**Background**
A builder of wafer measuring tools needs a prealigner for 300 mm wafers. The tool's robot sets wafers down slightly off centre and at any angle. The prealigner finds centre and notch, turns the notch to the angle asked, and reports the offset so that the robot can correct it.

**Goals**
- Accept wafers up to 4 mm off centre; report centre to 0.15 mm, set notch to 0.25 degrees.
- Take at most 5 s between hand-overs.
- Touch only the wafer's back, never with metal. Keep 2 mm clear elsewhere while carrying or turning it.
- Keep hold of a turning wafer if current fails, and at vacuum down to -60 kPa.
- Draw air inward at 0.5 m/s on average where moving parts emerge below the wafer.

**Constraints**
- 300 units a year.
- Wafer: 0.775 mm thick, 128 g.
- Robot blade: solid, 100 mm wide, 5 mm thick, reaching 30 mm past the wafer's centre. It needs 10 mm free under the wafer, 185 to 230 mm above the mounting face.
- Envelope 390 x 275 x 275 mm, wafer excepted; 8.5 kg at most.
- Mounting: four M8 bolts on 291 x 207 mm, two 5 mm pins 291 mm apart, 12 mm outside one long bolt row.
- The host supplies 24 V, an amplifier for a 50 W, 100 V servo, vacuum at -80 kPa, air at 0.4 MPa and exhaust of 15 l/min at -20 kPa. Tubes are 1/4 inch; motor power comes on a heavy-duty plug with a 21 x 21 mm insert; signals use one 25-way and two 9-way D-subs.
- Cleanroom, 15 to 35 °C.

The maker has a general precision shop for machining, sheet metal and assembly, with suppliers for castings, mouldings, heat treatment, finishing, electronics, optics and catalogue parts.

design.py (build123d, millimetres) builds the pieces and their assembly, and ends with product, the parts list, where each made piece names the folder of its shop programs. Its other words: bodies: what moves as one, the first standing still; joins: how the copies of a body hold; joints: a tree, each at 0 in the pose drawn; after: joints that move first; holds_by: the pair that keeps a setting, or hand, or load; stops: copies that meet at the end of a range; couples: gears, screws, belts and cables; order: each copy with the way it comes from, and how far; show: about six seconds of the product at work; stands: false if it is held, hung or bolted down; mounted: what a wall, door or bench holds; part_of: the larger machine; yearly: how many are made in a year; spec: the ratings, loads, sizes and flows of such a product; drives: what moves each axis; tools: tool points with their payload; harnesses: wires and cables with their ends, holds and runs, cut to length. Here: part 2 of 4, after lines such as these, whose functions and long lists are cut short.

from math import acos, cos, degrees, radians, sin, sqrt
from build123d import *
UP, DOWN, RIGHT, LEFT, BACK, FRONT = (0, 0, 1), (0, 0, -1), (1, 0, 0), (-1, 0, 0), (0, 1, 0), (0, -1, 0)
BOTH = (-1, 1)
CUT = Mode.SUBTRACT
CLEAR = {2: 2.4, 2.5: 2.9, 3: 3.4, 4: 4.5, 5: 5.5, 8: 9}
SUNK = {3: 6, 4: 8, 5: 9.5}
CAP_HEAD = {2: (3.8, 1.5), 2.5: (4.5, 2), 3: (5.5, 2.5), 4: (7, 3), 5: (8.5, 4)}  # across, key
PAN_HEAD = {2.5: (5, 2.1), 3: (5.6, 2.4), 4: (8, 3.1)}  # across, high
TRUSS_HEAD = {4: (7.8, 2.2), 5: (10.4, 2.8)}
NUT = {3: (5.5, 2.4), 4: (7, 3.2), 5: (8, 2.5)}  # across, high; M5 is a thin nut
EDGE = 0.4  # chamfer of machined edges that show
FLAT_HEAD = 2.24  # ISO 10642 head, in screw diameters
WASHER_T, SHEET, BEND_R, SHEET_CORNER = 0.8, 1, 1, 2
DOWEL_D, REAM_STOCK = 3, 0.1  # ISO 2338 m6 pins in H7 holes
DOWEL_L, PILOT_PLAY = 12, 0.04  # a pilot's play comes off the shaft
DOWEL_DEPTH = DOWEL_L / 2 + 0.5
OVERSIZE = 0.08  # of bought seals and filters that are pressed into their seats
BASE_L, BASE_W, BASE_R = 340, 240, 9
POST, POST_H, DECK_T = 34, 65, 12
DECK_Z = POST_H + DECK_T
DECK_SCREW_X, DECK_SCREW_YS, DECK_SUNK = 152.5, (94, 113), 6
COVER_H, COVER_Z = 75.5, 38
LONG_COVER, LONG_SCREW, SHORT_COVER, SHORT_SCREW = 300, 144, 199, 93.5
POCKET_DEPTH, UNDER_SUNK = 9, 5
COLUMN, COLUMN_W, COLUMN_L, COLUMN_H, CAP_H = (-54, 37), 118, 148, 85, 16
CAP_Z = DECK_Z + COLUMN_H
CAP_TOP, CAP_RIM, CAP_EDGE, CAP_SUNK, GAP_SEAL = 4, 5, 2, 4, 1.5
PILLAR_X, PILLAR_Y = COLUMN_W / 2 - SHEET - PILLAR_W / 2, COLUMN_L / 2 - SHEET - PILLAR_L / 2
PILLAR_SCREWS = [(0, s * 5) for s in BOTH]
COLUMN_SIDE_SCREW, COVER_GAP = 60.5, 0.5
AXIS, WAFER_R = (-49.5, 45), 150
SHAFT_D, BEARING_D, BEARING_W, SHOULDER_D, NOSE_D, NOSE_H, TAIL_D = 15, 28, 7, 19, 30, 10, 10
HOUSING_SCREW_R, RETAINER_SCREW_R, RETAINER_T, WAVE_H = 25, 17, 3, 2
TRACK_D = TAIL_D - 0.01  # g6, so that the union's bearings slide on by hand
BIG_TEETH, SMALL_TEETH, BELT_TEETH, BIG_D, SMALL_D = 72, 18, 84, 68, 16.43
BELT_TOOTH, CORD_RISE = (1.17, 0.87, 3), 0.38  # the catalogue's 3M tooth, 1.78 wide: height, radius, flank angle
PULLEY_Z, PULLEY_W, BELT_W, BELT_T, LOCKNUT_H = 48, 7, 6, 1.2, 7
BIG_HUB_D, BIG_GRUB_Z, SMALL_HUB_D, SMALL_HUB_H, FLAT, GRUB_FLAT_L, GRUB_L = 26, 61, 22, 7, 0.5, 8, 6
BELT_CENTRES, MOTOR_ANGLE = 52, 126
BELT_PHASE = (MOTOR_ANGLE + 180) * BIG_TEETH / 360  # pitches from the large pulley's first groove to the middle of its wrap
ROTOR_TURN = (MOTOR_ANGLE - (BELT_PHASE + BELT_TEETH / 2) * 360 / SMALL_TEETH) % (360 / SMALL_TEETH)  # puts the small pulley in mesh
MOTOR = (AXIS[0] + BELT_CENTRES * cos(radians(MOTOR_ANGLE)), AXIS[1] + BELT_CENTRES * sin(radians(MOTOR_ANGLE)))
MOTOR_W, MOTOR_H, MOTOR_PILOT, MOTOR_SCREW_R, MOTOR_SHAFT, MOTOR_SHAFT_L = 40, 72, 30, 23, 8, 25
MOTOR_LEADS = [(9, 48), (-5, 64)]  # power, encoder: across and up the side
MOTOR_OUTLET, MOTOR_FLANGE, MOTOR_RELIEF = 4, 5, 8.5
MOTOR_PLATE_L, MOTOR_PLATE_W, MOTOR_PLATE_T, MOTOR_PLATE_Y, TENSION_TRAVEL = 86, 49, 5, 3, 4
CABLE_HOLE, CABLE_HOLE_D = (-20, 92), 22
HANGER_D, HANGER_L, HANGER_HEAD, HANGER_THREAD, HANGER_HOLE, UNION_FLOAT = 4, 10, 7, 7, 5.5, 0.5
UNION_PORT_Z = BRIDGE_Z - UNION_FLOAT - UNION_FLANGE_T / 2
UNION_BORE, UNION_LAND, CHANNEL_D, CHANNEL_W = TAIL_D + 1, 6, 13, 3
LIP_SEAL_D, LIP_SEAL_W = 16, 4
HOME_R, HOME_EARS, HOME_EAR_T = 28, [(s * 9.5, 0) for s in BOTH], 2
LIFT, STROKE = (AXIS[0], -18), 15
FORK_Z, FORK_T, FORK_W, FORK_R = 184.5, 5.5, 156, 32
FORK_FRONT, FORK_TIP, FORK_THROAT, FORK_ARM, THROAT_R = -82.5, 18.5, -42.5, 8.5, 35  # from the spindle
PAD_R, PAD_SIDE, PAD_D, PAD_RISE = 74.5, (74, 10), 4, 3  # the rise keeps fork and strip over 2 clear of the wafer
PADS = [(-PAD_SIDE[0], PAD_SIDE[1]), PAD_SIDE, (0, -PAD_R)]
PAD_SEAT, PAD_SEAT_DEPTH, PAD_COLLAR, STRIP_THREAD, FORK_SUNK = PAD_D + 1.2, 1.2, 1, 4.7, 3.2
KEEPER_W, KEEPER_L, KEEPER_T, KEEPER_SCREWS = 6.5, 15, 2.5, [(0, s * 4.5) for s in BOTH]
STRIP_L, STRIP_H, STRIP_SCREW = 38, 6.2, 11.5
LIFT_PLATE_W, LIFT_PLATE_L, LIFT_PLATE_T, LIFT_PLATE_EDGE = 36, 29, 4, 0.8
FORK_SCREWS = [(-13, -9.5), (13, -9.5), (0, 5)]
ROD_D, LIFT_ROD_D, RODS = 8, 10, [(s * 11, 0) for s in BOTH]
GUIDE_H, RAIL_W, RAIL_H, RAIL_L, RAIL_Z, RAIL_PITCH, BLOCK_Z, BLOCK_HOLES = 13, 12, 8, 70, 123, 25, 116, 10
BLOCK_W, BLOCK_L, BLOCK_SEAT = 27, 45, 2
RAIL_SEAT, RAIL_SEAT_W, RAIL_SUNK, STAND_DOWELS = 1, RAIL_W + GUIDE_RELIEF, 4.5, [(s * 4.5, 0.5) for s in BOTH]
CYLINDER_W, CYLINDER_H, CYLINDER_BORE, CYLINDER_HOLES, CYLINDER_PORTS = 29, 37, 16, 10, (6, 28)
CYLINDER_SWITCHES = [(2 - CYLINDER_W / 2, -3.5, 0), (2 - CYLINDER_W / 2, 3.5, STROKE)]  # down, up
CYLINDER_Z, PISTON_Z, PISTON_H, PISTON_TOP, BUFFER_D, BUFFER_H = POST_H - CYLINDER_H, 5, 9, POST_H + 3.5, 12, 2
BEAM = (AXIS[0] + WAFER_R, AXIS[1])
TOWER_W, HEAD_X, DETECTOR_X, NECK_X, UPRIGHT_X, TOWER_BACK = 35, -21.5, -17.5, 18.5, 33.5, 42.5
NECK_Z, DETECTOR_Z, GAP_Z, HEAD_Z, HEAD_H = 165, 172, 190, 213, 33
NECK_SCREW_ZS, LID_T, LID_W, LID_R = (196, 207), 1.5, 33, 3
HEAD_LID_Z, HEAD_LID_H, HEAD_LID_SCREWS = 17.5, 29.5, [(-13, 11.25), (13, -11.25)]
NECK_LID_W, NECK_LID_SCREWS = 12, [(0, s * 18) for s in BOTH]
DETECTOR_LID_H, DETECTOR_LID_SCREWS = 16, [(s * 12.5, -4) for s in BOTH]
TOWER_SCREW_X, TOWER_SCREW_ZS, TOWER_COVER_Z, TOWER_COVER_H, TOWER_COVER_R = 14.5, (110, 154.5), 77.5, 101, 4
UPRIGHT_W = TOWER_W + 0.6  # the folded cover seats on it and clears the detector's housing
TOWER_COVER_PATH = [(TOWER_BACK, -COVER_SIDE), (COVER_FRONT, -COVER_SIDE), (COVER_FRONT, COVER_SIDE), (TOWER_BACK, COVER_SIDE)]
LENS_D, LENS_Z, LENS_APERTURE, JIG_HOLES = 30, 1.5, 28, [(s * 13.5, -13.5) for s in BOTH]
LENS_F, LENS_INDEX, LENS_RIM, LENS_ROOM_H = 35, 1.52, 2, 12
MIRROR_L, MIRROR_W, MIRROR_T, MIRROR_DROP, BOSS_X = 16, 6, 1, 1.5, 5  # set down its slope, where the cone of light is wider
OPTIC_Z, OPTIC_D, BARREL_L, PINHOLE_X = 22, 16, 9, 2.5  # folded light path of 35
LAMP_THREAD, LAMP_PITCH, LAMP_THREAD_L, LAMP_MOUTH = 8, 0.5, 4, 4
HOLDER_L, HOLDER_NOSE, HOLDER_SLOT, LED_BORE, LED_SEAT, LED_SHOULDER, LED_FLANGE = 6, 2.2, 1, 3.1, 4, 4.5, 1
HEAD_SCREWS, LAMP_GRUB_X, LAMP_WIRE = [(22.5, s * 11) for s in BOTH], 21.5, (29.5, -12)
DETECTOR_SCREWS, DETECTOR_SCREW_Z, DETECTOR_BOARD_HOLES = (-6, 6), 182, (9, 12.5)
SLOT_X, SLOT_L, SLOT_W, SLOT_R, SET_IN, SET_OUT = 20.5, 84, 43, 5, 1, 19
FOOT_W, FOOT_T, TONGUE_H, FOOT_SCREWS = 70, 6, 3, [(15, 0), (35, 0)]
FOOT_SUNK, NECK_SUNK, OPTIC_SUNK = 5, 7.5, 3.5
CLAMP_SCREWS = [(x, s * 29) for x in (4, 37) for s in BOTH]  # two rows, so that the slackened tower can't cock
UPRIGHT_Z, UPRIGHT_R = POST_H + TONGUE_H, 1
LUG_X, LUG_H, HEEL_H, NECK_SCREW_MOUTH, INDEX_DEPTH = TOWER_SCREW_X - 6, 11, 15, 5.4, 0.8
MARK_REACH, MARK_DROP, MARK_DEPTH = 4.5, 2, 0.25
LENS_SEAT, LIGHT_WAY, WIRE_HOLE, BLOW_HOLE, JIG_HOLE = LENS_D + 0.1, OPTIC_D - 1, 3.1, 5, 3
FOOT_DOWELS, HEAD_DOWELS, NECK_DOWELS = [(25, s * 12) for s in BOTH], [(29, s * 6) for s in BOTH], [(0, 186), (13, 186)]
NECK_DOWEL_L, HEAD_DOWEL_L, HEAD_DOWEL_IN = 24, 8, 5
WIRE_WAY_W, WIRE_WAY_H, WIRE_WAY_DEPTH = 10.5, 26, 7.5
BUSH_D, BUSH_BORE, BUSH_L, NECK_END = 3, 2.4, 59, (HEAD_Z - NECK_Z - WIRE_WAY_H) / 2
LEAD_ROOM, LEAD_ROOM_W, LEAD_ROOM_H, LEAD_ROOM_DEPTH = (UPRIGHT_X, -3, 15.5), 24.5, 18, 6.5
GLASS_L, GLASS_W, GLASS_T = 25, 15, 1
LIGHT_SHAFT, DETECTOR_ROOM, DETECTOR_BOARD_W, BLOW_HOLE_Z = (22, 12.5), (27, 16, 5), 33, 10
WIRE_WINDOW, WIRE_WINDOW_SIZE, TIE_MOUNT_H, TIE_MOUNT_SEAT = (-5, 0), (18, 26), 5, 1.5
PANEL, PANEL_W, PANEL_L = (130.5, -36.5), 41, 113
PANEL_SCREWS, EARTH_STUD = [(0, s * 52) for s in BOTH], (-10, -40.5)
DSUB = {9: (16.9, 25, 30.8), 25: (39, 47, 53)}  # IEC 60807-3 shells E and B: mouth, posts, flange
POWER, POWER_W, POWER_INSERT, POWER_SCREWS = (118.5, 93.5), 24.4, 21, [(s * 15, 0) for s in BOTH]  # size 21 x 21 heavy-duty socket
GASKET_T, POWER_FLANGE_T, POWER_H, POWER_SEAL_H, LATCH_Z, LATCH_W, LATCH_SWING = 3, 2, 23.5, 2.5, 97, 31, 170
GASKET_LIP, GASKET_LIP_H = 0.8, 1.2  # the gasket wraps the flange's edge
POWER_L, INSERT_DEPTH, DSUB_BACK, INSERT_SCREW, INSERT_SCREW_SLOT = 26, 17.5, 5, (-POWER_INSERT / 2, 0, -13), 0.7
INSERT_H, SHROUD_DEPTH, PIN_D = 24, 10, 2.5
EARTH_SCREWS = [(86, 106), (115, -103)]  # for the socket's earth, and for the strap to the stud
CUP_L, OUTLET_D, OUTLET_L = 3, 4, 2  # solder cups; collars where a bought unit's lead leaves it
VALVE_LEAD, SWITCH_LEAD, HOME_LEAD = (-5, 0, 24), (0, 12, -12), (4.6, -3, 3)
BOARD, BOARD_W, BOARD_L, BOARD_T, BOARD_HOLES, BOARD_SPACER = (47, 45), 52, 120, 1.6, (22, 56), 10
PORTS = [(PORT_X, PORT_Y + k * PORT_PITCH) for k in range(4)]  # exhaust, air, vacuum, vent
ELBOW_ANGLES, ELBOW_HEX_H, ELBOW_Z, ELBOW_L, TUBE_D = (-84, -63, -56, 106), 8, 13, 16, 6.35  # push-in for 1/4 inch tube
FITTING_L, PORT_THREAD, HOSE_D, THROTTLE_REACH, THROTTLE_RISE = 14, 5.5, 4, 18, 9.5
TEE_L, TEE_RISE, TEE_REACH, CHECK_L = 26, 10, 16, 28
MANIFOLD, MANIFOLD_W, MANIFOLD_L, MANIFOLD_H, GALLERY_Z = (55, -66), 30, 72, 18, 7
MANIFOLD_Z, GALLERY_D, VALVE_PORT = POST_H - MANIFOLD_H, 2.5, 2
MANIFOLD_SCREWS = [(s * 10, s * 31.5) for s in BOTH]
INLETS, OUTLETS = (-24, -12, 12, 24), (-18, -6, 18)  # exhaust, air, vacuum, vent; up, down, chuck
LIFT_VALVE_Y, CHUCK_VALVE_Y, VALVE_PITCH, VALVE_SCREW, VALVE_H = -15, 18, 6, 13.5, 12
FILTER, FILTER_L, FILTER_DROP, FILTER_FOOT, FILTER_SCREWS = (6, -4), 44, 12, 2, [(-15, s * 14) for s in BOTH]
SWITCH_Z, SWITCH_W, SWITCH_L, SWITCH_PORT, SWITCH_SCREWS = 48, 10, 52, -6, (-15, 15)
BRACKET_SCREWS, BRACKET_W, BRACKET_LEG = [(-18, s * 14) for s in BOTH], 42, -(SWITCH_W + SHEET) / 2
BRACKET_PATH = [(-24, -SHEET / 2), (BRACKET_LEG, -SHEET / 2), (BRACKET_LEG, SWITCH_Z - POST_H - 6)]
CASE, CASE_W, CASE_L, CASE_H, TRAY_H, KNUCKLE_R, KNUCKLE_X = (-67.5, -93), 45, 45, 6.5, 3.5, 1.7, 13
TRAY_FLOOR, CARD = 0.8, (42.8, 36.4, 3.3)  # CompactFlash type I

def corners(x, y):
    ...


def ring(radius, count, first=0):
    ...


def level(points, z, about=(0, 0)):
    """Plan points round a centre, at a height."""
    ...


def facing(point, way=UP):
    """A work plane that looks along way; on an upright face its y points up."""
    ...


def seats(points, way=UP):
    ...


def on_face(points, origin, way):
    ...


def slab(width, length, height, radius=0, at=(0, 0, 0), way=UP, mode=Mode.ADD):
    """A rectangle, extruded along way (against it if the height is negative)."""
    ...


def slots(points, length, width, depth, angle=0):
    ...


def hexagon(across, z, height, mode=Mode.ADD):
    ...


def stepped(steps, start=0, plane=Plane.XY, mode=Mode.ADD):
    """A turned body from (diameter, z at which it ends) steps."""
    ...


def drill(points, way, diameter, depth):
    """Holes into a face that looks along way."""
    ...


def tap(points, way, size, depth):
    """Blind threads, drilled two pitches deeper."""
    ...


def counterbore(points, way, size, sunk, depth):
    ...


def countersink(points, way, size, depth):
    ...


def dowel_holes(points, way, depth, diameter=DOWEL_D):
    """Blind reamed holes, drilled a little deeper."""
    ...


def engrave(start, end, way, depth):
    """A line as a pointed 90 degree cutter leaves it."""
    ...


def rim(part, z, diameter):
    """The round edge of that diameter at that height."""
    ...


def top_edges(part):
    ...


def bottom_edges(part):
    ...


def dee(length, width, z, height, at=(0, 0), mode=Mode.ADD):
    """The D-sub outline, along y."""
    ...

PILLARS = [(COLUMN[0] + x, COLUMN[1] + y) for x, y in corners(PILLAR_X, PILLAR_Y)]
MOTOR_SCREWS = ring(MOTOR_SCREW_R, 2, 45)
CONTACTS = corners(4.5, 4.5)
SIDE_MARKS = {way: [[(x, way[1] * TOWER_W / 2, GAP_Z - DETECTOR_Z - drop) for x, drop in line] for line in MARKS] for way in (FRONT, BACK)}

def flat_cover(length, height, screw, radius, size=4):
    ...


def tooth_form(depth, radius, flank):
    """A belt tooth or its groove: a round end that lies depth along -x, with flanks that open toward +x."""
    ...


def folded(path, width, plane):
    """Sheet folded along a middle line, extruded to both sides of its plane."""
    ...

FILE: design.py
def make_lift_plate():
    front = AXIS[1] + FORK_FRONT - LIFT[1]
    with BuildPart() as plate:
        slab(LIFT_PLATE_W, LIFT_PLATE_L, LIFT_PLATE_T, 0, (0, front + LIFT_PLATE_L / 2, 0))
        chamfer(bottom_edges(plate).filter_by(Axis.Y), LIFT_PLATE_EDGE)
        countersink(level(RODS, LIFT_PLATE_T), UP, 4, LIFT_PLATE_T)
        drill(level(FORK_SCREWS, 0), DOWN, 3, LIFT_PLATE_T)
    return plate.part


def make_fork():
    with BuildPart() as fork:
        with BuildSketch() as outline:
            with Locations((0, FORK_TIP)):
                Rectangle(FORK_W, FORK_TIP - FORK_FRONT, align=(Align.CENTER, Align.MAX))
                Rectangle(FORK_W - 2 * FORK_ARM, FORK_TIP - FORK_THROAT, align=(Align.CENTER, Align.MAX), mode=CUT)
            fillet(outline.vertices().group_by(Axis.Y)[1], THROAT_R)
            fillet(outline.vertices().group_by(Axis.Y)[0], FORK_R)
            chamfer(outline.vertices().group_by(Axis.Y)[-1], 1.5)
        extrude(amount=FORK_T)
        chamfer(top_edges(fork), 0.3)
        drill(level(PADS, 0), DOWN, PAD_D, FORK_T)
        drill(level(PADS, 0), DOWN, PAD_SEAT, PAD_SEAT_DEPTH)
        tap([p for pad in PADS[:2] for p in level(KEEPER_SCREWS, 0, pad)], DOWN, 2, 3.2)
        tap([(s * STRIP_SCREW, FORK_FRONT, FORK_T / 2) for s in BOTH], FRONT, 2.5, STRIP_THREAD)
        counterbore(level(FORK_SCREWS, FORK_T, (0, LIFT[1] - AXIS[1])), UP, 3, FORK_SUNK, FORK_T)
    return fork.part


def make_wafer_pad():
    with BuildPart() as pad:
        stepped([(PAD_SEAT - 0.2, PAD_COLLAR), (PAD_D - 0.1, FORK_T + PAD_RISE)])
        fillet(top_edges(pad), 1.2)
    return pad.part


def make_pad_keeper():
    with BuildPart() as keeper:
        slab(KEEPER_W, KEEPER_L, KEEPER_T, 1)
        countersink(level(KEEPER_SCREWS, 0), DOWN, 2, KEEPER_T)
    return keeper.part


def make_fork_strip():
    """Faces the fork's front edge, over the lift plate."""
    return flat_cover(STRIP_L, STRIP_H, STRIP_SCREW, 0.3, 2.5)


# ---- Sensor tower

def make_tower_foot():
    """Its screws' seats are masked from the anodising, and earth the tower."""
    travel = SET_IN + SET_OUT
    tongue = SLOT_X + SET_IN - travel / 2
    with BuildPart() as foot:
        slab(SLOT_L - travel + 2, FOOT_W, FOOT_T, 4, (tongue, 0, 0))
        slab(SLOT_L - travel, SLOT_W - 0.06, FOOT_T + TONGUE_H, SLOT_R + 0.5, (tongue, 0, 0))
        slab(*WIRE_WINDOW_SIZE, FOOT_T + TONGUE_H, 5.5, (*WIRE_WINDOW, 0), mode=CUT)  # way for the sensor's wires
        slots([(x + SET_IN - travel / 2, y) for x, y in CLAMP_SCREWS], travel + 1, CLEAR[4], FOOT_T)
        counterbore(level(FOOT_SCREWS, 0), DOWN, 5, FOOT_SUNK, FOOT_T + TONGUE_H)
        dowel_holes(level(FOOT_DOWELS, FOOT_T + TONGUE_H), UP, DOWEL_DEPTH)
    return foot.part


def make_upright():
    with BuildPart() as upright:
        with BuildSketch(Plane.XZ) as side:
            with Locations((UPRIGHT_X, 0)):
                Rectangle(TOWER_BACK - UPRIGHT_X, HEAD_Z - UPRIGHT_Z, align=Align.MIN)
            with Locations(*[(LUG_X, z - UPRIGHT_Z - LUG_H / 2) for z in TOWER_SCREW_ZS]):  # lugs for the cover
                Rectangle(UPRIGHT_X - LUG_X, LUG_H, align=Align.MIN)
            with Locations((LUG_X, 0)):  # heel
                Rectangle(UPRIGHT_X - LUG_X, HEEL_H, align=Align.MIN)
            fillet(side.vertices().group_by(Axis.X)[1].filter_by_position(Axis.Y, 1, NECK_Z - UPRIGHT_Z), 5.5)
            fillet(side.vertices().group_by(Axis.Y)[-1], UPRIGHT_R)
        extrude(amount=UPRIGHT_W / 2, both=True)
        chamfer(upright.faces().filter_by(Axis.Y).edges(), EDGE)
        tap(level(FOOT_SCREWS, 0), DOWN, 5, 9.5)
        dowel_holes(level(FOOT_DOWELS, 0), DOWN, DOWEL_DEPTH)
        dowel_holes([(UPRIGHT_X, y, z - UPRIGHT_Z) for y, z in NECK_DOWELS], LEFT, 5)
        tap([(LUG_X, 0, TOWER_SCREW_ZS[0] - UPRIGHT_Z)], LEFT, 3, 5.5)  # for the tie mount
        for way in (FRONT, BACK):
            tap([(TOWER_SCREW_X, way[1] * UPRIGHT_W / 2, z - UPRIGHT_Z) for z in TOWER_SCREW_ZS], way, 5, 8.5)
        neck_screws = [(TOWER_BACK, 0, z - UPRIGHT_Z) for z in NECK_SCREW_ZS]
        drill(neck_screws, RIGHT, 4, TOWER_BACK - UPRIGHT_X)
        with Locations(*seats(neck_screws, RIGHT)):
            Cone(2, NECK_SCREW_MOUTH / 2, NECK_SCREW_MOUTH / 2 - 2, align=(Align.CENTER, Align.CENTER, Align.MAX), mode=CUT)
    return upright.part


def lid_seat(width, height, screws, at, way):
    slab(width + 0.3, height + 0.3, -LID_T, LID_R, at, way, CUT)
    tap(on_face(screws, at, way), way, 2, 4.7)


def sensor_lid(width, height, screws):
    with BuildPart() as lid:
        slab(width, height, -LID_T, LID_R)
        countersink(level(screws, 0), UP, 2, LID_T)
    return lid.part


def make_neck():
    height, middle, thick = HEAD_Z - NECK_Z, (NECK_X + UPRIGHT_X) / 2, UPRIGHT_X - NECK_X
    with BuildPart() as neck:
        slab(thick, TOWER_W, height, 0, (middle, 0, 0))
        chamfer(neck.edges().filter_by(Axis.Z), 0.3)
        lid_seat(NECK_LID_W, height - 2, NECK_LID_SCREWS, (middle, -TOWER_W / 2, height / 2), FRONT)
        slab(WIRE_WAY_W, WIRE_WAY_H, -WIRE_WAY_DEPTH, 2.2, (middle, -TOWER_W / 2, height / 2), FRONT, CUT)  # channel for the LED's wires
        drill([(*LAMP_WIRE, height)], UP, WIRE_HOLE, height)
        drill([(NECK_X, y, z - NECK_Z) for y, z in NECK_DOWELS], LEFT, DOWEL_D, thick)
        dowel_holes(level(HEAD_DOWELS, height), UP, HEAD_DOWEL_IN + 0.5)
        counterbore([(NECK_X, 0, z - NECK_Z) for z in NECK_SCREW_ZS], LEFT, 4, NECK_SUNK, thick)
        counterbore([(UPRIGHT_X, y, DETECTOR_SCREW_Z - NECK_Z) for y in DETECTOR_SCREWS], RIGHT, 3, OPTIC_SUNK, thick)
        tap(level(HEAD_SCREWS, height), UP, 3, 6.5)
    return neck.part


def make_neck_lid():
    return sensor_lid(NECK_LID_W, HEAD_Z - NECK_Z - 2, NECK_LID_SCREWS)


def make_detector_housing():
    height = GAP_Z - DETECTOR_Z
    with BuildPart() as housing:
        slab(NECK_X - DETECTOR_X, TOWER_W, height, 0, ((NECK_X + DETECTOR_X) / 2, 0, 0))
        chamfer(housing.edges().filter_by(Axis.Z), 0.5)
        with BuildSketch(Plane.XZ):  # index line of the wafer's rim
            Polygon((-INDEX_DEPTH, height), (0, height - INDEX_DEPTH), (INDEX_DEPTH, height), align=None)
        extrude(amount=TOWER_W, both=True, mode=CUT)
        for way, lines in SIDE_MARKS.items():
            for line in lines:
                engrave(*line, way, MARK_DEPTH)
        slab(GLASS_L + 0.2, GLASS_W + 0.2, -GLASS_T, 2, (0, 0, height), mode=CUT)  # filter seat
        slab(*LIGHT_SHAFT, height, 2.5, mode=CUT)
        slab(*DETECTOR_ROOM, 3, ((NECK_X + DETECTOR_X) / 2, 0, 0), mode=CUT)
        lid_seat(LID_W, DETECTOR_LID_H, DETECTOR_LID_SCREWS, (DETECTOR_X, 0, height / 2), LEFT)
        drill([(DETECTOR_X, 0, BLOW_HOLE_Z)], LEFT, BLOW_HOLE, 12)  # for blowing the detector clean
        tap([(NECK_X, y, DETECTOR_SCREW_Z - DETECTOR_Z) for y in DETECTOR_SCREWS], RIGHT, 3, 5.5)
        dowel_holes([(NECK_X, y, z - DETECTOR_Z) for y, z in NECK_DOWELS], RIGHT, 5)
        tap(level(corners(*DETECTOR_BOARD_HOLES), 0), DOWN, 2.5, 5.2)
    return housing.part


def make_detector_lid():
    return sensor_lid(LID_W, DETECTOR_LID_H, DETECTOR_LID_SCREWS)


def make_sensor_head():
    length = UPRIGHT_X - HEAD_X
    with BuildPart() as head:
        slab(length, TOWER_W, HEAD_H, 0, (HEAD_X + length / 2, 0, 0))
        lid_seat(LID_W, HEAD_LID_H, HEAD_LID_SCREWS, (HEAD_X, 0, HEAD_LID_Z), LEFT)
        lid_seat(LID_W, HEAD_LID_H, HEAD_LID_SCREWS, (UPRIGHT_X, 0, HEAD_LID_Z), RIGHT)
        stepped([(LENS_SEAT, LENS_Z + LENS_RIM), (LENS_APERTURE, LENS_ROOM_H), (LIGHT_WAY, OPTIC_Z)], mode=CUT)
        drill([(UPRIGHT_X, 0, OPTIC_Z)], RIGHT, OPTIC_D, length)  # mirror at one end, lamp at the other
        slab(LEAD_ROOM_W, LEAD_ROOM_H, -LEAD_ROOM_DEPTH, LID_R, LEAD_ROOM, RIGHT, CUT)  # room for the LED's leads
        drill([(*LAMP_WIRE, 0)], DOWN, WIRE_HOLE, 10)
        dowel_holes(level(HEAD_DOWELS, 0), DOWN, HEAD_DOWEL_L - HEAD_DOWEL_IN + 0.5)
        drill(level(JIG_HOLES, 0), DOWN, JIG_HOLE, 2)  # pins of the lens-bonding jig
        counterbore(level(HEAD_SCREWS, HEAD_H), UP, 3, OPTIC_SUNK, HEAD_H)
        drill([(LAMP_GRUB_X, 0, HEAD_H)], UP, 3, HEAD_H - OPTIC_Z)  # locks the focus
    return head.part


def make_head_lid():
    return sensor_lid(LID_W, HEAD_LID_H, HEAD_LID_SCREWS)


def make_mirror_cap():
    """The head's front lid, with a boss that carries the mirror at 45 degrees."""
    rise = OPTIC_Z - HEAD_LID_Z
    with BuildPart() as cap:
        stepped([(OPTIC_D - 0.1, -LID_T)], HEAD_X - BOSS_X, Plane((0, rise, 0)))
        split(bisect_by=Plane((0, rise, HEAD_X), z_dir=(0, 1, 1)).offset(MIRROR_T))
        add(make_head_lid())
    return cap.part


def make_lamp_barrel():
    with BuildPart() as barrel:
        stepped([(OPTIC_D - 0.05, BARREL_L)])
        chamfer(bottom_edges(barrel), 0.4)
        stepped([(LAMP_MOUTH, PINHOLE_X), (LAMP_THREAD - LAMP_PITCH, BARREL_L - LAMP_THREAD_L), (LAMP_THREAD, BARREL_L)], mode=CUT)
    return barrel.part


def make_led_holder():
    with BuildPart() as holder:  # screws down on diffuser and pinhole
        stepped([(LAMP_THREAD - 1, HOLDER_NOSE), (LAMP_THREAD, HOLDER_L)])
        stepped([(LED_BORE, LED_SHOULDER), (LED_SEAT, HOLDER_L)], mode=CUT)
        slab(HOLDER_SLOT, LAMP_THREAD, -HOLDER_SLOT, 0, (0, 0, HOLDER_L), mode=CUT)
    return holder.part


def make_wire_bush():
    with BuildPart() as bush:  # lines neck and head for the LED's wires; it lies loose in its hole, captive on them
        stepped([(BUSH_D, BUSH_L)])
        drill([(0, 0, BUSH_L)], UP, BUSH_BORE, BUSH_L)
    return bush.part


def make_tower_cover():
    with BuildPart() as cover:
        folded(TOWER_COVER_PATH, TOWER_COVER_H, Plane.XY.offset(TOWER_COVER_H / 2))
        fillet(cover.edges().filter_by(Axis.Y).group_by(Axis.X)[-1].group_by(Axis.Z)[-1], TOWER_COVER_R)
        drill([(TOWER_SCREW_X, TOWER_W, z - TOWER_COVER_Z) for z in TOWER_SCREW_ZS], BACK, CLEAR[5], 2 * TOWER_W)
    return cover.part


# ---- Valve block, bracket and boards

def make_valve_manifold():
    with BuildPart() as manifold:
        slab(MANIFOLD_W, MANIFOLD_L, MANIFOLD_H, 2)
        for ports, way in ((INLETS, RIGHT), (OUTLETS, LEFT)):
            mouths = [(way[0] * MANIFOLD_W / 2, y, GALLERY_Z) for y in ports]
            tap(mouths, way, 5, PORT_THREAD)
            drill(mouths, way, GALLERY_D, MANIFOLD_W / 2 + 1.5)
            drill([(0, y, 0) for y in ports], DOWN, VALVE_PORT, GALLERY_Z)
        tap([(0, y + s * VALVE_SCREW, 0) for y in (LIFT_VALVE_Y, CHUCK_VALVE_Y) for s in BOTH], DOWN, 2, 4.7)
        drill(level(MANIFOLD_SCREWS, 0), DOWN, CLEAR[4], MANIFOLD_H)
    return manifold.part


def make_switch_bracket():
    with BuildPart() as bracket:
        folded(BRACKET_PATH, BRACKET_W, Plane.XZ)
        fillet(bracket.edges().filter_by(Axis.Z).group_by(Axis.X)[0] + bracket.edges().filter_by(Axis.X).group_by(Axis.Z)[0], SHEET_CORNER)
        drill(level(BRACKET_SCREWS, 0), UP, CLEAR[3], SHEET)
        drill([(-SWITCH_W / 2, y, SWITCH_Z - POST_H) for y in SWITCH_SCREWS], RIGHT, CLEAR[3], SHEET)
    return bracket.part

def make_interface_board():
    with BuildPart() as board:
        slab(BOARD_W, BOARD_L, BOARD_T, 2)
        drill(level(corners(*BOARD_HOLES), 0), DOWN, 3.2, BOARD_T)
    return board.part


def make_detector_board():
    with BuildPart() as board:
        slab(DETECTOR_BOARD_W, DETECTOR_BOARD_W, BOARD_T, 2)
        drill(level(corners(*DETECTOR_BOARD_HOLES), 0), DOWN, 2.7, BOARD_T)
    return board.part


# ---- Standard parts

def cross_recess(size, top):
    for turn in (Plane.XZ, Plane.YZ):
        with BuildSketch(turn) as wing:
            Polygon((-0.55 * size, top), (-0.15 * size, top - 0.5 * size), (0.15 * size, top - 0.5 * size), (0.55 * size, top), align=None)
        extrude(wing.sketch, amount=0.11 * size, both=True, mode=CUT)


def make_cap_screw(size, length):
    across, key = CAP_HEAD[size]
    with BuildPart() as screw:
        stepped([(size, 0), (across, size)], -length)
        chamfer(top_edges(screw) + bottom_edges(screw), size / 10)
        hexagon(key, size, -0.55 * size, CUT)
    return screw.part


def make_pan_screw(size, length):
    across, high = PAN_HEAD[size]
    with BuildPart() as screw:
        stepped([(size, 0), (across, high)], -length)
        fillet(top_edges(screw), 0.55 * high)
        cross_recess(size, high)
    return screw.part


def make_truss_screw(size, length):
    across, high = TRUSS_HEAD[size]
    with BuildPart() as screw:
        with BuildSketch(Plane.XZ):
            with BuildLine():
                Polyline((0, high), (0, -length), (size / 2, -length), (size / 2, 0), (across / 2, 0), (across / 2, 0.4))
                TangentArc((0, high), (across / 2, 0.4), tangent=(1, 0))
            make_face()
        revolve(axis=Axis.Z)
        cross_recess(size, high + 0.1)
    return screw.part


def make_flat_screw(size, length, slot=0):
    with BuildPart() as screw:
        stepped([(size, 0)], -length)
        Cone(size / 2, FLAT_HEAD * size / 2, (FLAT_HEAD - 1) * size / 2, align=(Align.CENTER, Align.CENTER, Align.MAX))
        if slot:
            slab(slot, 3 * size, -slot, mode=CUT)
        else:
            hexagon(0.63 * size, 0, -0.45 * size, CUT)
    return screw.part


def make_set_screw(size, length):
    with BuildPart() as screw:
        stepped([(size, 0)], -length)
        chamfer(bottom_edges(screw), min(0.12 * size, 0.6))
        hexagon(size / 2, 0, -0.39 * length, CUT)
    return screw.part


def make_shoulder_screw():
    with BuildPart() as screw:
        stepped([(3, -HANGER_L), (HANGER_D, 0), (HANGER_HEAD, 3)], -HANGER_L - HANGER_THREAD)
        chamfer(top_edges(screw) + bottom_edges(screw), 0.3)
        hexagon(2, 3, -1.8, CUT)
    return screw.part


def make_ring(bore, outside, height):
    with BuildPart() as part:
        stepped([(outside, height)])
        drill([(0, 0, height)], UP, bore, height)
    return part.part


def make_toothed_washer():
    """Its teeth bite through anodising and passive film."""
    with BuildPart() as washer:
        add(make_ring(4.3, 8, WASHER_T))
        with PolarLocations(4, 8):
            Box(2, 1.2, 2 * WASHER_T, mode=CUT)
    return washer.part


def make_inner_ring(bore, split_d, width):
    with BuildPart() as inner:
        stepped([(split_d, width / 2 - 1), (split_d + 1.8, width / 2 + 1), (split_d, width)])
        drill([(0, 0, 0)], DOWN, bore, width)
    return inner.part


def make_outer_ring(outside, split_d, width):
    with BuildPart() as outer:
        stepped([(outside, width)])
        chamfer(top_edges(outer) + bottom_edges(outer), 0.3)
        stepped([(split_d + 0.4, width / 2 - 1.01), (split_d + 1.82, width / 2 + 1.01), (split_d + 0.4, width)], mode=CUT)
    return outer.part


def make_nut(size):
    across, high = NUT[size]
    with BuildPart() as nut:
        stepped([(1.16 * across, high)])
        chamfer(top_edges(nut) + bottom_edges(nut), size / 8)
        hexagon(across, 0, high, Mode.INTERSECT)
        drill([(0, 0, 0)], DOWN, size, high)
    return nut.part


def make_disc(diameter, height):
    with BuildPart() as disc:
        stepped([(diameter, height)])
    return disc.part


def make_dowel(length):
    with BuildPart() as pin:
        stepped([(DOWEL_D, length)])
        chamfer(top_edges(pin) + bottom_edges(pin), 0.3)
    return pin.part


def make_tie_mount():
    """A saddle with a bridge for a cable tie on each side of its screw."""
    with BuildPart() as mount:
        slab(9.5, 15, TIE_MOUNT_H, 1)
        for s in BOTH:
            slab(9.5, 3, 2, 0, (0, s * 5, TIE_MOUNT_SEAT), mode=CUT)
        slab(9.5, 6, TIE_MOUNT_H, 0, (0, 0, TIE_MOUNT_SEAT), mode=CUT)
        drill([(0, 0, 0)], DOWN, CLEAR[3], TIE_MOUNT_SEAT)
    return mount.part


def make_tile(width, length, height, radius=0):
    with BuildPart() as tile:
        slab(width, length, height, radius)
    return tile.part


def make_spacer(size, across, length, stud=6):
    with BuildPart() as spacer:
        hexagon(across, 0, length)
        stepped([(size, 0)], -stud)
        drill([(0, 0, length)], UP, size, min(8, length - 1))
    return spacer.part


def make_o_ring(bore, cord):
    with BuildPart() as seal:
        Torus((bore + cord) / 2, cord / 2)
    return seal.part


def make_lip_seal():
    """A steel case round a PTFE lip. The lip points to the open air, which presses it on and the case against its shoulder."""
    shaft, case = TRACK_D / 2, (LIP_SEAL_D + OVERSIZE) / 2
    with BuildPart() as seal:  # drawn as fitted: free, the lip's bore is 9.2
        with BuildSketch(Plane.XZ):
            Polygon((shaft + 0.8, 0), (case, 0), (case, LIP_SEAL_W), (case - 0.7, LIP_SEAL_W), (case - 0.7, 1.4), (shaft + 1, 1.4), (shaft + 0.5, 2.2),
                    (shaft + 0.5, 3), (shaft, 3), (shaft, 2), (shaft + 0.8, 0.7), align=None)
        revolve(axis=Axis.Z)
    return seal.part


def make_preload_spring():
    """Three waves, whose crests press on the housing and the lower bearing's outer ring."""
    strip, squeeze, count = 0.4, 0.2, 24  # drawn as fitted, a little into its seats: free it is 2.8 high
    heights = [(WAVE_H - strip + (WAVE_H + squeeze - strip) * cos(radians(3 * k * 360 / count))) / 2 for k in range(count)]
    with BuildPart() as spring:
        with BuildLine():
            edges = [Spline(*[(*point, z) for point, z in zip(ring(d / 2, count), heights)], periodic=True) for d in (23, BEARING_D - 0.3)]
        add(Solid.extrude(Face.make_surface_from_curves(*edges), (0, 0, strip)))
    return spring.part


def make_locknut():
    with BuildPart() as nut:
        add(make_ring(SHAFT_D, 25, LOCKNUT_H))
        with PolarLocations(12.5, 4, 45):
            Box(4, 4, 2 * LOCKNUT_H, mode=CUT)
    return nut.part


def make_grommet():
    with BuildPart() as grommet:
        stepped([(CABLE_HOLE_D + 3, 0), (CABLE_HOLE_D, DECK_T), (CABLE_HOLE_D + 3, DECK_T + 1.5)], -1.5)
        drill([(0, 0, -1.5)], DOWN, CABLE_HOLE_D - 3, DECK_T + 3)
    return grommet.part


# ---- Bought units

def lead_outlet(at, way):
    stepped([(OUTLET_D, OUTLET_L)], 0, facing(at, way))


def make_motor_case():
    with BuildPart() as motor:
        slab(MOTOR_W, MOTOR_W, MOTOR_H)
        chamfer(motor.edges().filter_by(Axis.Z), 5)
        chamfer(top_edges(motor), 1)
        drill(level(MOTOR_SCREWS, MOTOR_H), UP, MOTOR_RELIEF, MOTOR_H)  # way for screw and key
        slab(MOTOR_W, MOTOR_W, MOTOR_FLANGE, 4)
        stepped([(MOTOR_PILOT - PILOT_PLAY, 0)], -2.5)
        for y, z in MOTOR_LEADS:
            slab(11, 11, MOTOR_OUTLET, 2, (MOTOR_W / 2, y, z), RIGHT)
        drill([(0, 0, -2.5)], DOWN, MOTOR_SHAFT + 0.1, 22.5)
        drill(level(MOTOR_SCREWS, 0), DOWN, CLEAR[4], MOTOR_FLANGE)
    return motor.part


def make_motor_shaft():
    with BuildPart() as shaft:
        stepped([(MOTOR_SHAFT - 0.01, 20)], -MOTOR_SHAFT_L)
        slab(MOTOR_SHAFT, 20, 2, 0, (FLAT - MOTOR_SHAFT / 2, 0, 10 - MOTOR_SHAFT_L), LEFT, CUT)
    return shaft.part


def belt_line(rise):
    """Anticlockwise round both pulleys, at a height over their tips; the motor lies along x."""
    wrap = degrees(acos((BIG_D - SMALL_D) / 2 / BELT_CENTRES))
    with BuildLine():
        leaving = CenterArc((0, 0), BIG_D / 2 + rise, 180, 180 - wrap)
        small = CenterArc((BELT_CENTRES, 0), SMALL_D / 2 + rise, -wrap, 2 * wrap)
        arriving = CenterArc((0, 0), BIG_D / 2 + rise, wrap, 180 - wrap)
        out, home = Line(leaving @ 1, small @ 0), Line(small @ 1, arriving @ 0)
    return Wire([curve.edge() for curve in (leaving, out, small, home, arriving)])


def make_belt():
    back, cords, land = belt_line(BELT_T), belt_line(CORD_RISE), belt_line(0)
    shares = [(k - BELT_PHASE) / BELT_TEETH % 1 for k in range(BELT_TEETH)]
    tooth = tooth_form(*BELT_TOOTH)
    with BuildPart() as belt:
        with BuildSketch():
            add(Face(back, [land]))
            with Locations(*[Plane(cords @ share, x_dir=cords % share, z_dir=UP).location * Pos(Y=CORD_RISE) for share in shares]):
                add(tooth, rotation=-90)
        extrude(amount=BELT_W)
    return belt.part


def make_home_sensor():
    with BuildPart() as sensor:
        slab(25, 6, HOME_EAR_T, 2)
        slab(13.4, 6, 10)
        slab(5, 6, 7, 0, (0, 0, 3), mode=CUT)
        drill(level(HOME_EARS, 0), DOWN, CLEAR[2.5], HOME_EAR_T)
        lead_outlet(HOME_LEAD, FRONT)
    return sensor.part


def make_guide_rail():
    with BuildPart() as rail:
        slab(RAIL_W, RAIL_L, RAIL_H)
        for s in BOTH:
            slab(2, RAIL_L, 2, 0, (s * RAIL_W / 2, 0, 4.5), mode=CUT)
        counterbore([(0, k * RAIL_PITCH, RAIL_H) for k in (-1, 0, 1)], UP, 3, RAIL_SUNK, RAIL_H)
    return rail.part


def make_guide_block():
    with BuildPart() as block:
        slab(BLOCK_W, BLOCK_L, GUIDE_H - 3, 0, (0, 0, 3))
        slab(RAIL_W + 0.06, BLOCK_L, RAIL_H + 0.03, mode=CUT)
        for s in BOTH:
            slab(1.9, BLOCK_L, 1.94, 0, (s * RAIL_W / 2, 0, 4.53))
        drill(level(corners(BLOCK_HOLES, BLOCK_HOLES), GUIDE_H), UP, 3, 4)
    return block.part


def make_cylinder_body():
    with BuildPart() as body:
        slab(CYLINDER_W, CYLINDER_W, CYLINDER_H, 3)
        stepped([(CYLINDER_BORE, PISTON_Z + PISTON_H + STROKE), (ROD_D + 0.06, CYLINDER_H)], PISTON_Z, mode=CUT)
        drill(level(corners(CYLINDER_HOLES, CYLINDER_HOLES), 0), DOWN, CLEAR[3], CYLINDER_H)
        ports = [(0, -CYLINDER_W / 2, z) for z in CYLINDER_PORTS]
        drill(ports, FRONT, 5, 5.3)
        drill(ports, FRONT, 1.5, 8)
        for x, y, _ in CYLINDER_SWITCHES:
            slab(4, 4, CYLINDER_H, 0, (x, y, 0), mode=CUT)
    return body.part


def make_piston_rod():
    """A buffer on each face keeps the port open at the end of the stroke."""
    top, crown = PISTON_TOP - CYLINDER_Z, PISTON_Z + PISTON_H
    with BuildPart() as rod:
        stepped([(BUFFER_D, PISTON_Z + BUFFER_H), (CYLINDER_BORE - 0.06, crown - BUFFER_H), (BUFFER_D, crown), (ROD_D, top)], PISTON_Z)
        drill([(0, 0, top)], UP, 4, 8)
    return rod.part


def make_throttle(second_needle=0):
    reach = THROTTLE_REACH + second_needle
    with BuildPart() as throttle:
        hexagon(8, 0, 3)
        stepped([(5, 3)], -4)
        for x in {0, second_needle}:
            stepped([(9, 16), (3, 20), (7, 24)], 3, Plane((x, 0, 0)))
        stepped([(8, reach - 12), (9, reach)], 0, facing((0, 0, THROTTLE_RISE), RIGHT))
        drill([(reach, 0, THROTTLE_RISE)], RIGHT, HOSE_D, 10)
        drill([(reach, 0, THROTTLE_RISE)], RIGHT, 2.5, reach + 1.5)
        drill([(0, 0, -4)], DOWN, 2, 13.5)
    return throttle.part


def make_hose_fitting():
    with BuildPart() as fitting:
        hexagon(8, 0, 5)
        stepped([(5, 0), (7.8, FITTING_L - 2), (6, FITTING_L - 1), (8, FITTING_L)], -4)
        stepped([(2.5, 3), (HOSE_D, FITTING_L)], -4, mode=CUT)
    return fitting.part


def make_exhaust_tee():
    branch = facing((0, 0, TEE_RISE), FRONT)
    with BuildPart() as tee:
        hexagon(8, 0, 5)
        stepped([(5, 5), (9, TEE_L - 2), (6, TEE_L - 1), (8, TEE_L)], -4)
        stepped([(8.2, TEE_REACH - 2), (6, TEE_REACH - 1), (8, TEE_REACH)], 0, branch)
        stepped([(2.5, TEE_L - 11), (HOSE_D, TEE_L)], -4, mode=CUT)
        stepped([(3, TEE_REACH - 11), (HOSE_D, TEE_REACH)], 0, branch, CUT)
    return tee.part


def make_check_valve():
    """Lets air pass only toward the host's vacuum line, so that the grip outlasts a drop in the supply."""
    with BuildPart() as valve:
        hexagon(8, 0, 5)
        stepped([(5, 5), (9.3, CHECK_L - 2), (6, CHECK_L - 1), (8, CHECK_L)], -4)
        stepped([(2.5, CHECK_L - 11), (HOSE_D, CHECK_L)], -4, mode=CUT)
    return valve.part


def make_valve(ports):
    with BuildPart() as valve:
        slab(10, 32, VALVE_H, 1)
        slab(10, 21, 30, 1)
        lead_outlet(VALVE_LEAD, LEFT)
        drill([(0, (k - (ports - 1) / 2) * VALVE_PITCH, 0) for k in range(ports)], DOWN, VALVE_PORT, 5)
        drill([(0, s * VALVE_SCREW, 0) for s in BOTH], DOWN, CLEAR[2], VALVE_H)
    return valve.part


def make_line_filter():
    with BuildPart() as unit:
        stepped([(9, -15), (16, 15), (9, FILTER_L / 2)], -FILTER_L / 2, facing((0, 0, -FILTER_DROP), BACK))
        slab(25, 36, -FILTER_FOOT, 2, (-6.5, 0, 0))
        slab(8, 20, -6)
        drill([(0, FILTER_L / 2, -FILTER_DROP)], BACK, HOSE_D, FILTER_L)
        drill(level(FILTER_SCREWS, 0), UP, CLEAR[3], FILTER_FOOT)
    return unit.part


def make_vacuum_switch():
    with BuildPart() as switch:
        slab(SWITCH_W, SWITCH_L, 32, 1, (0, 0, -12))
        for s in BOTH:  # a trimmer for each output
            stepped([(5, 22)], 20, Plane((0, s * 5, 0)))
        lead_outlet(SWITCH_LEAD, DOWN)
        drill([(SWITCH_W / 2, y, 0) for y in SWITCH_SCREWS], RIGHT, CLEAR[3], SWITCH_W)
        drill([(0, SWITCH_L / 2, SWITCH_PORT)], BACK, 5, PORT_THREAD)
    return switch.part


def make_elbow_stud():
    with BuildPart() as stud:
        stepped([(7.9, ELBOW_HEX_H)])
        chamfer(top_edges(stud) + bottom_edges(stud), 0.5)
        hexagon(7, 0, ELBOW_HEX_H, Mode.INTERSECT)
        stepped([(5, 0), (8, 0.6), (5, ELBOW_HEX_H + 3)], -4)  # thread, sealing washer and swivel pin
        drill([(0, 0, -4)], DOWN, 2.5, ELBOW_HEX_H + 7)
    return stud.part


def make_elbow_body():
    along = facing((0, 0, ELBOW_Z), RIGHT)
    with BuildPart() as body:
        stepped([(7.6, ELBOW_Z + 4.5)], ELBOW_HEX_H)
        fillet(top_edges(body), 3)
        stepped([(10.4, 4.5), (13.2, ELBOW_L)], 1.5, along)
        fillet([e for e in body.edges().filter_by(GeomType.CIRCLE) if e.radius > 6 and e.arc_center.X < 5], 1.2)
        stepped([(3, 3), (TUBE_D, ELBOW_L - 4), (9.5, ELBOW_L - 2), (8.5, ELBOW_L)], -1.5, along, CUT)
        stepped([(5.05, ELBOW_HEX_H + 3), (2.5, ELBOW_Z)], ELBOW_HEX_H, mode=CUT)
    return body.part


def make_release_ring():
    with BuildPart() as collar:
        stepped([(9.3, -2), (8.5, 1), (12.6, 3)], -3)
        fillet(top_edges(collar), 0.9)
        drill([(0, 0, 3)], UP, TUBE_D, 6)
    return collar.part


def make_vent_filter():
    with BuildPart() as breather:
        stepped([(TUBE_D, 9.5), (12.4, 28.5)], -13)
        chamfer(rim(breather, 9.5, 12.4), 2)
        fillet(top_edges(breather), 1)
        drill([(0, 0, -13)], DOWN, 4, 36)
    return breather.part


def dsub_contacts(ways):
    """The long row, then the short one, at the standard pitch of 2.77."""
    return [(x, (k - (count - 1) / 2) * 2.77) for x, count in ((1.42, (ways + 1) // 2), (-1.42, ways // 2)) for k in range(count)]


def make_dsub(ways, pins):
    """Panel connector with solder cups; z = 0 is the flange's front."""
    mouth, posts, flange = DSUB[ways]
    contacts = dsub_contacts(ways)
    with BuildPart() as connector:
        slab(12.5, flange, -0.8, 1)
        dee(mouth + 1.6, 10.4, -DSUB_BACK, DSUB_BACK)
        with Locations(*level(contacts, -DSUB_BACK - CUP_L / 2)):
            Cylinder(0.8, CUP_L)
        for s in BOTH:
            stepped([(5, 0)], -5, Plane((0, s * posts / 2, 0)))
        drill([(0, s * posts / 2, 0) for s in BOTH], UP, 3, 5)
        if pins:
            dee(mouth + 0.9, 9.2, 0, 6.2)
            dee(mouth, 8.3, 0.5, 6, mode=CUT)
            with Locations(*level(contacts, 3)):
                Cylinder(0.5, 5.4)
            count = ways // 3
            for way in (LEFT, RIGHT):  # earthing dimples
                drill([(way[0] * 4.6, (k - (count - 1) / 2) * 4, 3.8) for k in range(count)], way, 1.6, 0.25)
        else:
            dee(mouth - 0.6, 7.9, 0, 6.2)
            drill(level(contacts, 6.2), UP, 1.1, 5)
    return connector.part


def socket_flange(height, z=0, wider=0, mode=Mode.ADD):
    with BuildSketch(Plane.XY.offset(z)) as outline:
        Polygon((20.5, -5), (20.5, 5), (13.5, 15), (-13.5, 15), (-20.5, 5), (-20.5, -5), (-13.5, -15), (13.5, -15), align=None)
        fillet(outline.vertices(), 3)
        if wider:
            offset(amount=wider)
    extrude(outline.sketch, amount=height, mode=mode)
    drill(level(POWER_SCREWS, 0), DOWN, CLEAR[3], height)


def make_socket_gasket():
    with BuildPart() as gasket:
        socket_flange(GASKET_T + GASKET_LIP_H, wider=GASKET_LIP)
        socket_flange(GASKET_LIP_H, GASKET_T, mode=CUT)
        slab(POWER_INSERT, POWER_INSERT, GASKET_T, 2, mode=CUT)
    return gasket.part


def make_socket_housing():
    pivot = facing((0, 0, LATCH_Z - DECK_Z - GASKET_T), BACK)
    cheek = LATCH_W / 2
    with BuildPart() as housing:
        socket_flange(POWER_FLANGE_T)
        slab(POWER_W, POWER_L, POWER_H, 3.5)
        stepped([(6, -cheek - 1.05), (4, 0.05 - cheek), (9, cheek - 0.05), (4, cheek + 1.05), (6, cheek + 2.5)], -cheek - 2.5, pivot)
        slab(POWER_INSERT, POWER_INSERT, POWER_H, 2, mode=CUT)
        drill(level(POWER_SCREWS, POWER_FLANGE_T), DOWN, SUNK[3], 4)
        countersink([(-POWER_W / 2, 0, POWER_H + INSERT_SCREW[2])], LEFT, 2.5, 3)
    return housing.part


def make_socket_seal():
    with BuildPart() as seal:
        slab(POWER_W, POWER_L, POWER_SEAL_H, 3.5)
        slab(POWER_INSERT - 0.6, POWER_INSERT - 0.6, POWER_SEAL_H, 1.7, mode=CUT)  # stretched over the insert
    return seal.part


def make_socket_insert():
    """Shrouded pins, so that the host's live plug carries the covered contacts."""
    top = INSERT_H - INSERT_DEPTH
    with BuildPart() as insert:
        slab(POWER_INSERT, POWER_INSERT, INSERT_H, 2, (0, 0, -INSERT_DEPTH))
        slab(POWER_INSERT - 3, POWER_INSERT - 3, -SHROUD_DEPTH, 1, (0, 0, top), mode=CUT)
        with Locations(*level(CONTACTS, top - SHROUD_DEPTH)):
            Cylinder(PIN_D / 2, SHROUD_DEPTH - 1, align=(Align.CENTER, Align.CENTER, Align.MIN))
        drill([INSERT_SCREW], LEFT, 2.5, 5)
    return insert.part


def make_socket_latch():
    roller = (18, -10.7)
    with BuildPart() as latch:
        with BuildSketch(Plane.XZ.offset(LATCH_W / 2)):
            with BuildLine():
                ThreePointArc((-6.5, 0), (-1, 11), (12, 14))
                Line((12, 14), (20, 9.5))
                ThreePointArc((20, 9.5), (26, -3), (21, -14.5))
                Polyline((21, -14.5), (14, -9), (14.5, -5.5), (12, -4), (13.5, -2), (17, -3.5), (21.5, -8.5))
                ThreePointArc((21.5, -8.5), (20, 4.5), (8, 9))
                ThreePointArc((8, 9), (4.5, 7.5), (3.5, 4))
                Line((3.5, 4), (-6.5, 0))
            make_face()
            Circle(7.2)
            with Locations(roller):
                Circle(5)
            Circle(2.03, mode=CUT)
        extrude(amount=SHEET)
        stepped([(11, 0), (3.5, 2)], -2, facing((roller[0], -LATCH_W / 2, roller[1]), FRONT))
        mirror(about=Plane.XZ)
        with BuildSketch(Plane.XZ):  # bridge
            Polygon((12, 14), (11.5, 13.1), (19.5, 8.6), (20, 9.5), align=None)
        extrude(amount=LATCH_W / 2, both=True)
        with BuildSketch(Plane((19.3, 0, 8.9)).rotated((0, -18, 0))) as tab:  # for the thumb
            Rectangle(8.5, 19, align=(Align.MIN, Align.CENTER))
            fillet(tab.vertices().group_by(Axis.X)[-1], 3)
        extrude(amount=SHEET)
    return latch.part


def lens_sag(radius):
    """The hyperbola that makes all rays from the focus parallel."""
    crown = LENS_F * (LENS_INDEX - 1)
    return radius**2 / (crown + sqrt(crown**2 + (LENS_INDEX**2 - 1) * radius**2))


def make_lens():
    """Aspheric toward the pinhole and flat below, so that the beam spreads only by the pinhole's 23 mrad."""
    edge = LENS_APERTURE / 2 - 0.2
    top = LENS_RIM + lens_sag(edge)
    with BuildPart() as lens:
        with BuildSketch(Plane.XZ):
            with BuildLine():
                Polyline((0, top), (0, 0), (LENS_D / 2, 0), (LENS_D / 2, LENS_RIM), (edge, LENS_RIM))
                Spline(*[(edge * k / 8, top - lens_sag(edge * k / 8)) for k in range(9)])
            make_face()
        revolve(axis=Axis.Z)
    return lens.part


def make_led():
    with BuildPart() as led:
        stepped([(3.8, LED_FLANGE), (3, 5.15)])
        fillet(top_edges(led), 1.35)
        slab(3, 0.5, -4)
    return led.part


def make_case_tray():
    """z = 0 is the deck, y = 0 the hinge."""
    length = CASE_L - 2 * KNUCKLE_R - 0.2
    middle = CASE_L - KNUCKLE_R - length / 2
    with BuildPart() as tray:
        slab(CASE_W, length, TRAY_H, 1, (0, middle, 0))
        slab(CASE_W - 2, length - 2, TRAY_H, 0, (0, middle, TRAY_FLOOR), mode=CUT)
        for s in BOTH:
            slab(4.4, 2.5, 2 * KNUCKLE_R - 1, 0, (s * KNUCKLE_X, 1.25, 0.5))
            stepped([(1.4, -2.2), (3, 2.2), (1.4, 4)], -4, facing((s * KNUCKLE_X, 0, KNUCKLE_R), RIGHT))
    return tray.part


def make_case_lid():
    middle = CASE_L / 2 - KNUCKLE_R
    with BuildPart() as lid:
        slab(CASE_W, CASE_L, CASE_H - TRAY_H, 1, (0, middle, TRAY_H))
        slab(CASE_W - 2, CASE_L - 2, CASE_H - TRAY_H - 1, 0, (0, middle, TRAY_H), mode=CUT)
        for x in (s * KNUCKLE_X + side * 3.05 for s in BOTH for side in BOTH):
            slab(3.2, CASE_H - 0.6, 1.5, 1.5, (x - 0.75, 0, CASE_H / 2 - 0.15), RIGHT)
        drill([(CASE_W / 2, 0, KNUCKLE_R)], RIGHT, 1.5, CASE_W)
    return lid.part


# ---- Places

PLATE_Z = POST_H - MOTOR_PLATE_T
FOOT_Z = POST_H - FOOT_T
COLUMN_MID = DECK_Z + COLUMN_H / 2
TERMINAL_Z = DECK_Z + GASKET_T + POWER_H - INSERT_DEPTH
DECK_SEATS = [p for y in DECK_SCREW_YS for p in seats(level(corners(DECK_SCREW_X, y), DECK_Z - DECK_SUNK))]
COLUMN_SEATS = [p for at in PILLARS for p in seats(level(PILLAR_SCREWS, POST_H + UNDER_SUNK, at), DOWN)]
CAP_SEATS = seats(level(PILLARS, CAP_Z + CAP_H - CAP_SUNK))
LONG_FACES = [((0, s * BASE_W / 2, COVER_Z), (0, s, 0)) for s in BOTH]
SHORT_FACES = [((s * BASE_L / 2, 0, COVER_Z), (s, 0, 0)) for s in BOTH]
END_FACES = [((COLUMN[0], COLUMN[1] + s * (COLUMN_L / 2 - SHEET), COLUMN_MID), (0, s, 0)) for s in BOTH]
SIDE_FACES = [((COLUMN[0] + s * (COLUMN_W / 2 - SHEET), COLUMN[1], COLUMN_MID), (s, 0, 0)) for s in BOTH]
COVERS = [(LONG_FACES, LONG_SCREW), (SHORT_FACES, SHORT_SCREW), (END_FACES, PILLAR_X), (SIDE_FACES, COLUMN_SIDE_SCREW)]
STRIP_FACE = facing((AXIS[0], AXIS[1] + FORK_FRONT, FORK_Z + FORK_T / 2), FRONT).location
MIRROR_FACE = facing((BEAM[0] + HEAD_X, BEAM[1], HEAD_Z + HEAD_LID_Z), LEFT).location
HEAD_LID_FACE = facing((BEAM[0] + UPRIGHT_X, BEAM[1], HEAD_Z + HEAD_LID_Z), RIGHT).location
NECK_LID_FACE = facing((BEAM[0] + (NECK_X + UPRIGHT_X) / 2, BEAM[1] - TOWER_W / 2, (NECK_Z + HEAD_Z) / 2), FRONT).location
DETECTOR_LID_FACE = facing((BEAM[0] + DETECTOR_X, BEAM[1], (DETECTOR_Z + GAP_Z) / 2), LEFT).location
LIDS = [(MIRROR_FACE, HEAD_LID_SCREWS), (HEAD_LID_FACE, HEAD_LID_SCREWS), (NECK_LID_FACE, NECK_LID_SCREWS), (DETECTOR_LID_FACE, DETECTOR_LID_SCREWS)]
LAMP = facing((BEAM[0] + NECK_X, BEAM[1], HEAD_Z + OPTIC_Z), RIGHT).location
MIRROR_PLACE = Pos(*BEAM, HEAD_Z + OPTIC_Z) * Rot(Y=-45) * Pos(X=-MIRROR_DROP)
ROTOR = Pos(*MOTOR) * Rot(Z=ROTOR_TURN)
EARTH_POINTS = level(EARTH_SCREWS, POST_H - WASHER_T) + level([EARTH_STUD], DECK_Z - WASHER_T, PANEL)
TIE_MOUNT = (BEAM[0] + LUG_X, BEAM[1], TOWER_SCREW_ZS[0])
ELBOWS = [Pos(*port, DECK_Z) * Rot(Z=angle) for port, angle in zip(PORTS, ELBOW_ANGLES)]
ELBOW_MOUTH = facing((ELBOW_L, 0, ELBOW_Z), RIGHT).location
UNION_SEALS = [((*AXIS, UNION_PORT_Z + way[2] * UNION_LAND / 2), way) for way in (DOWN, UP)]
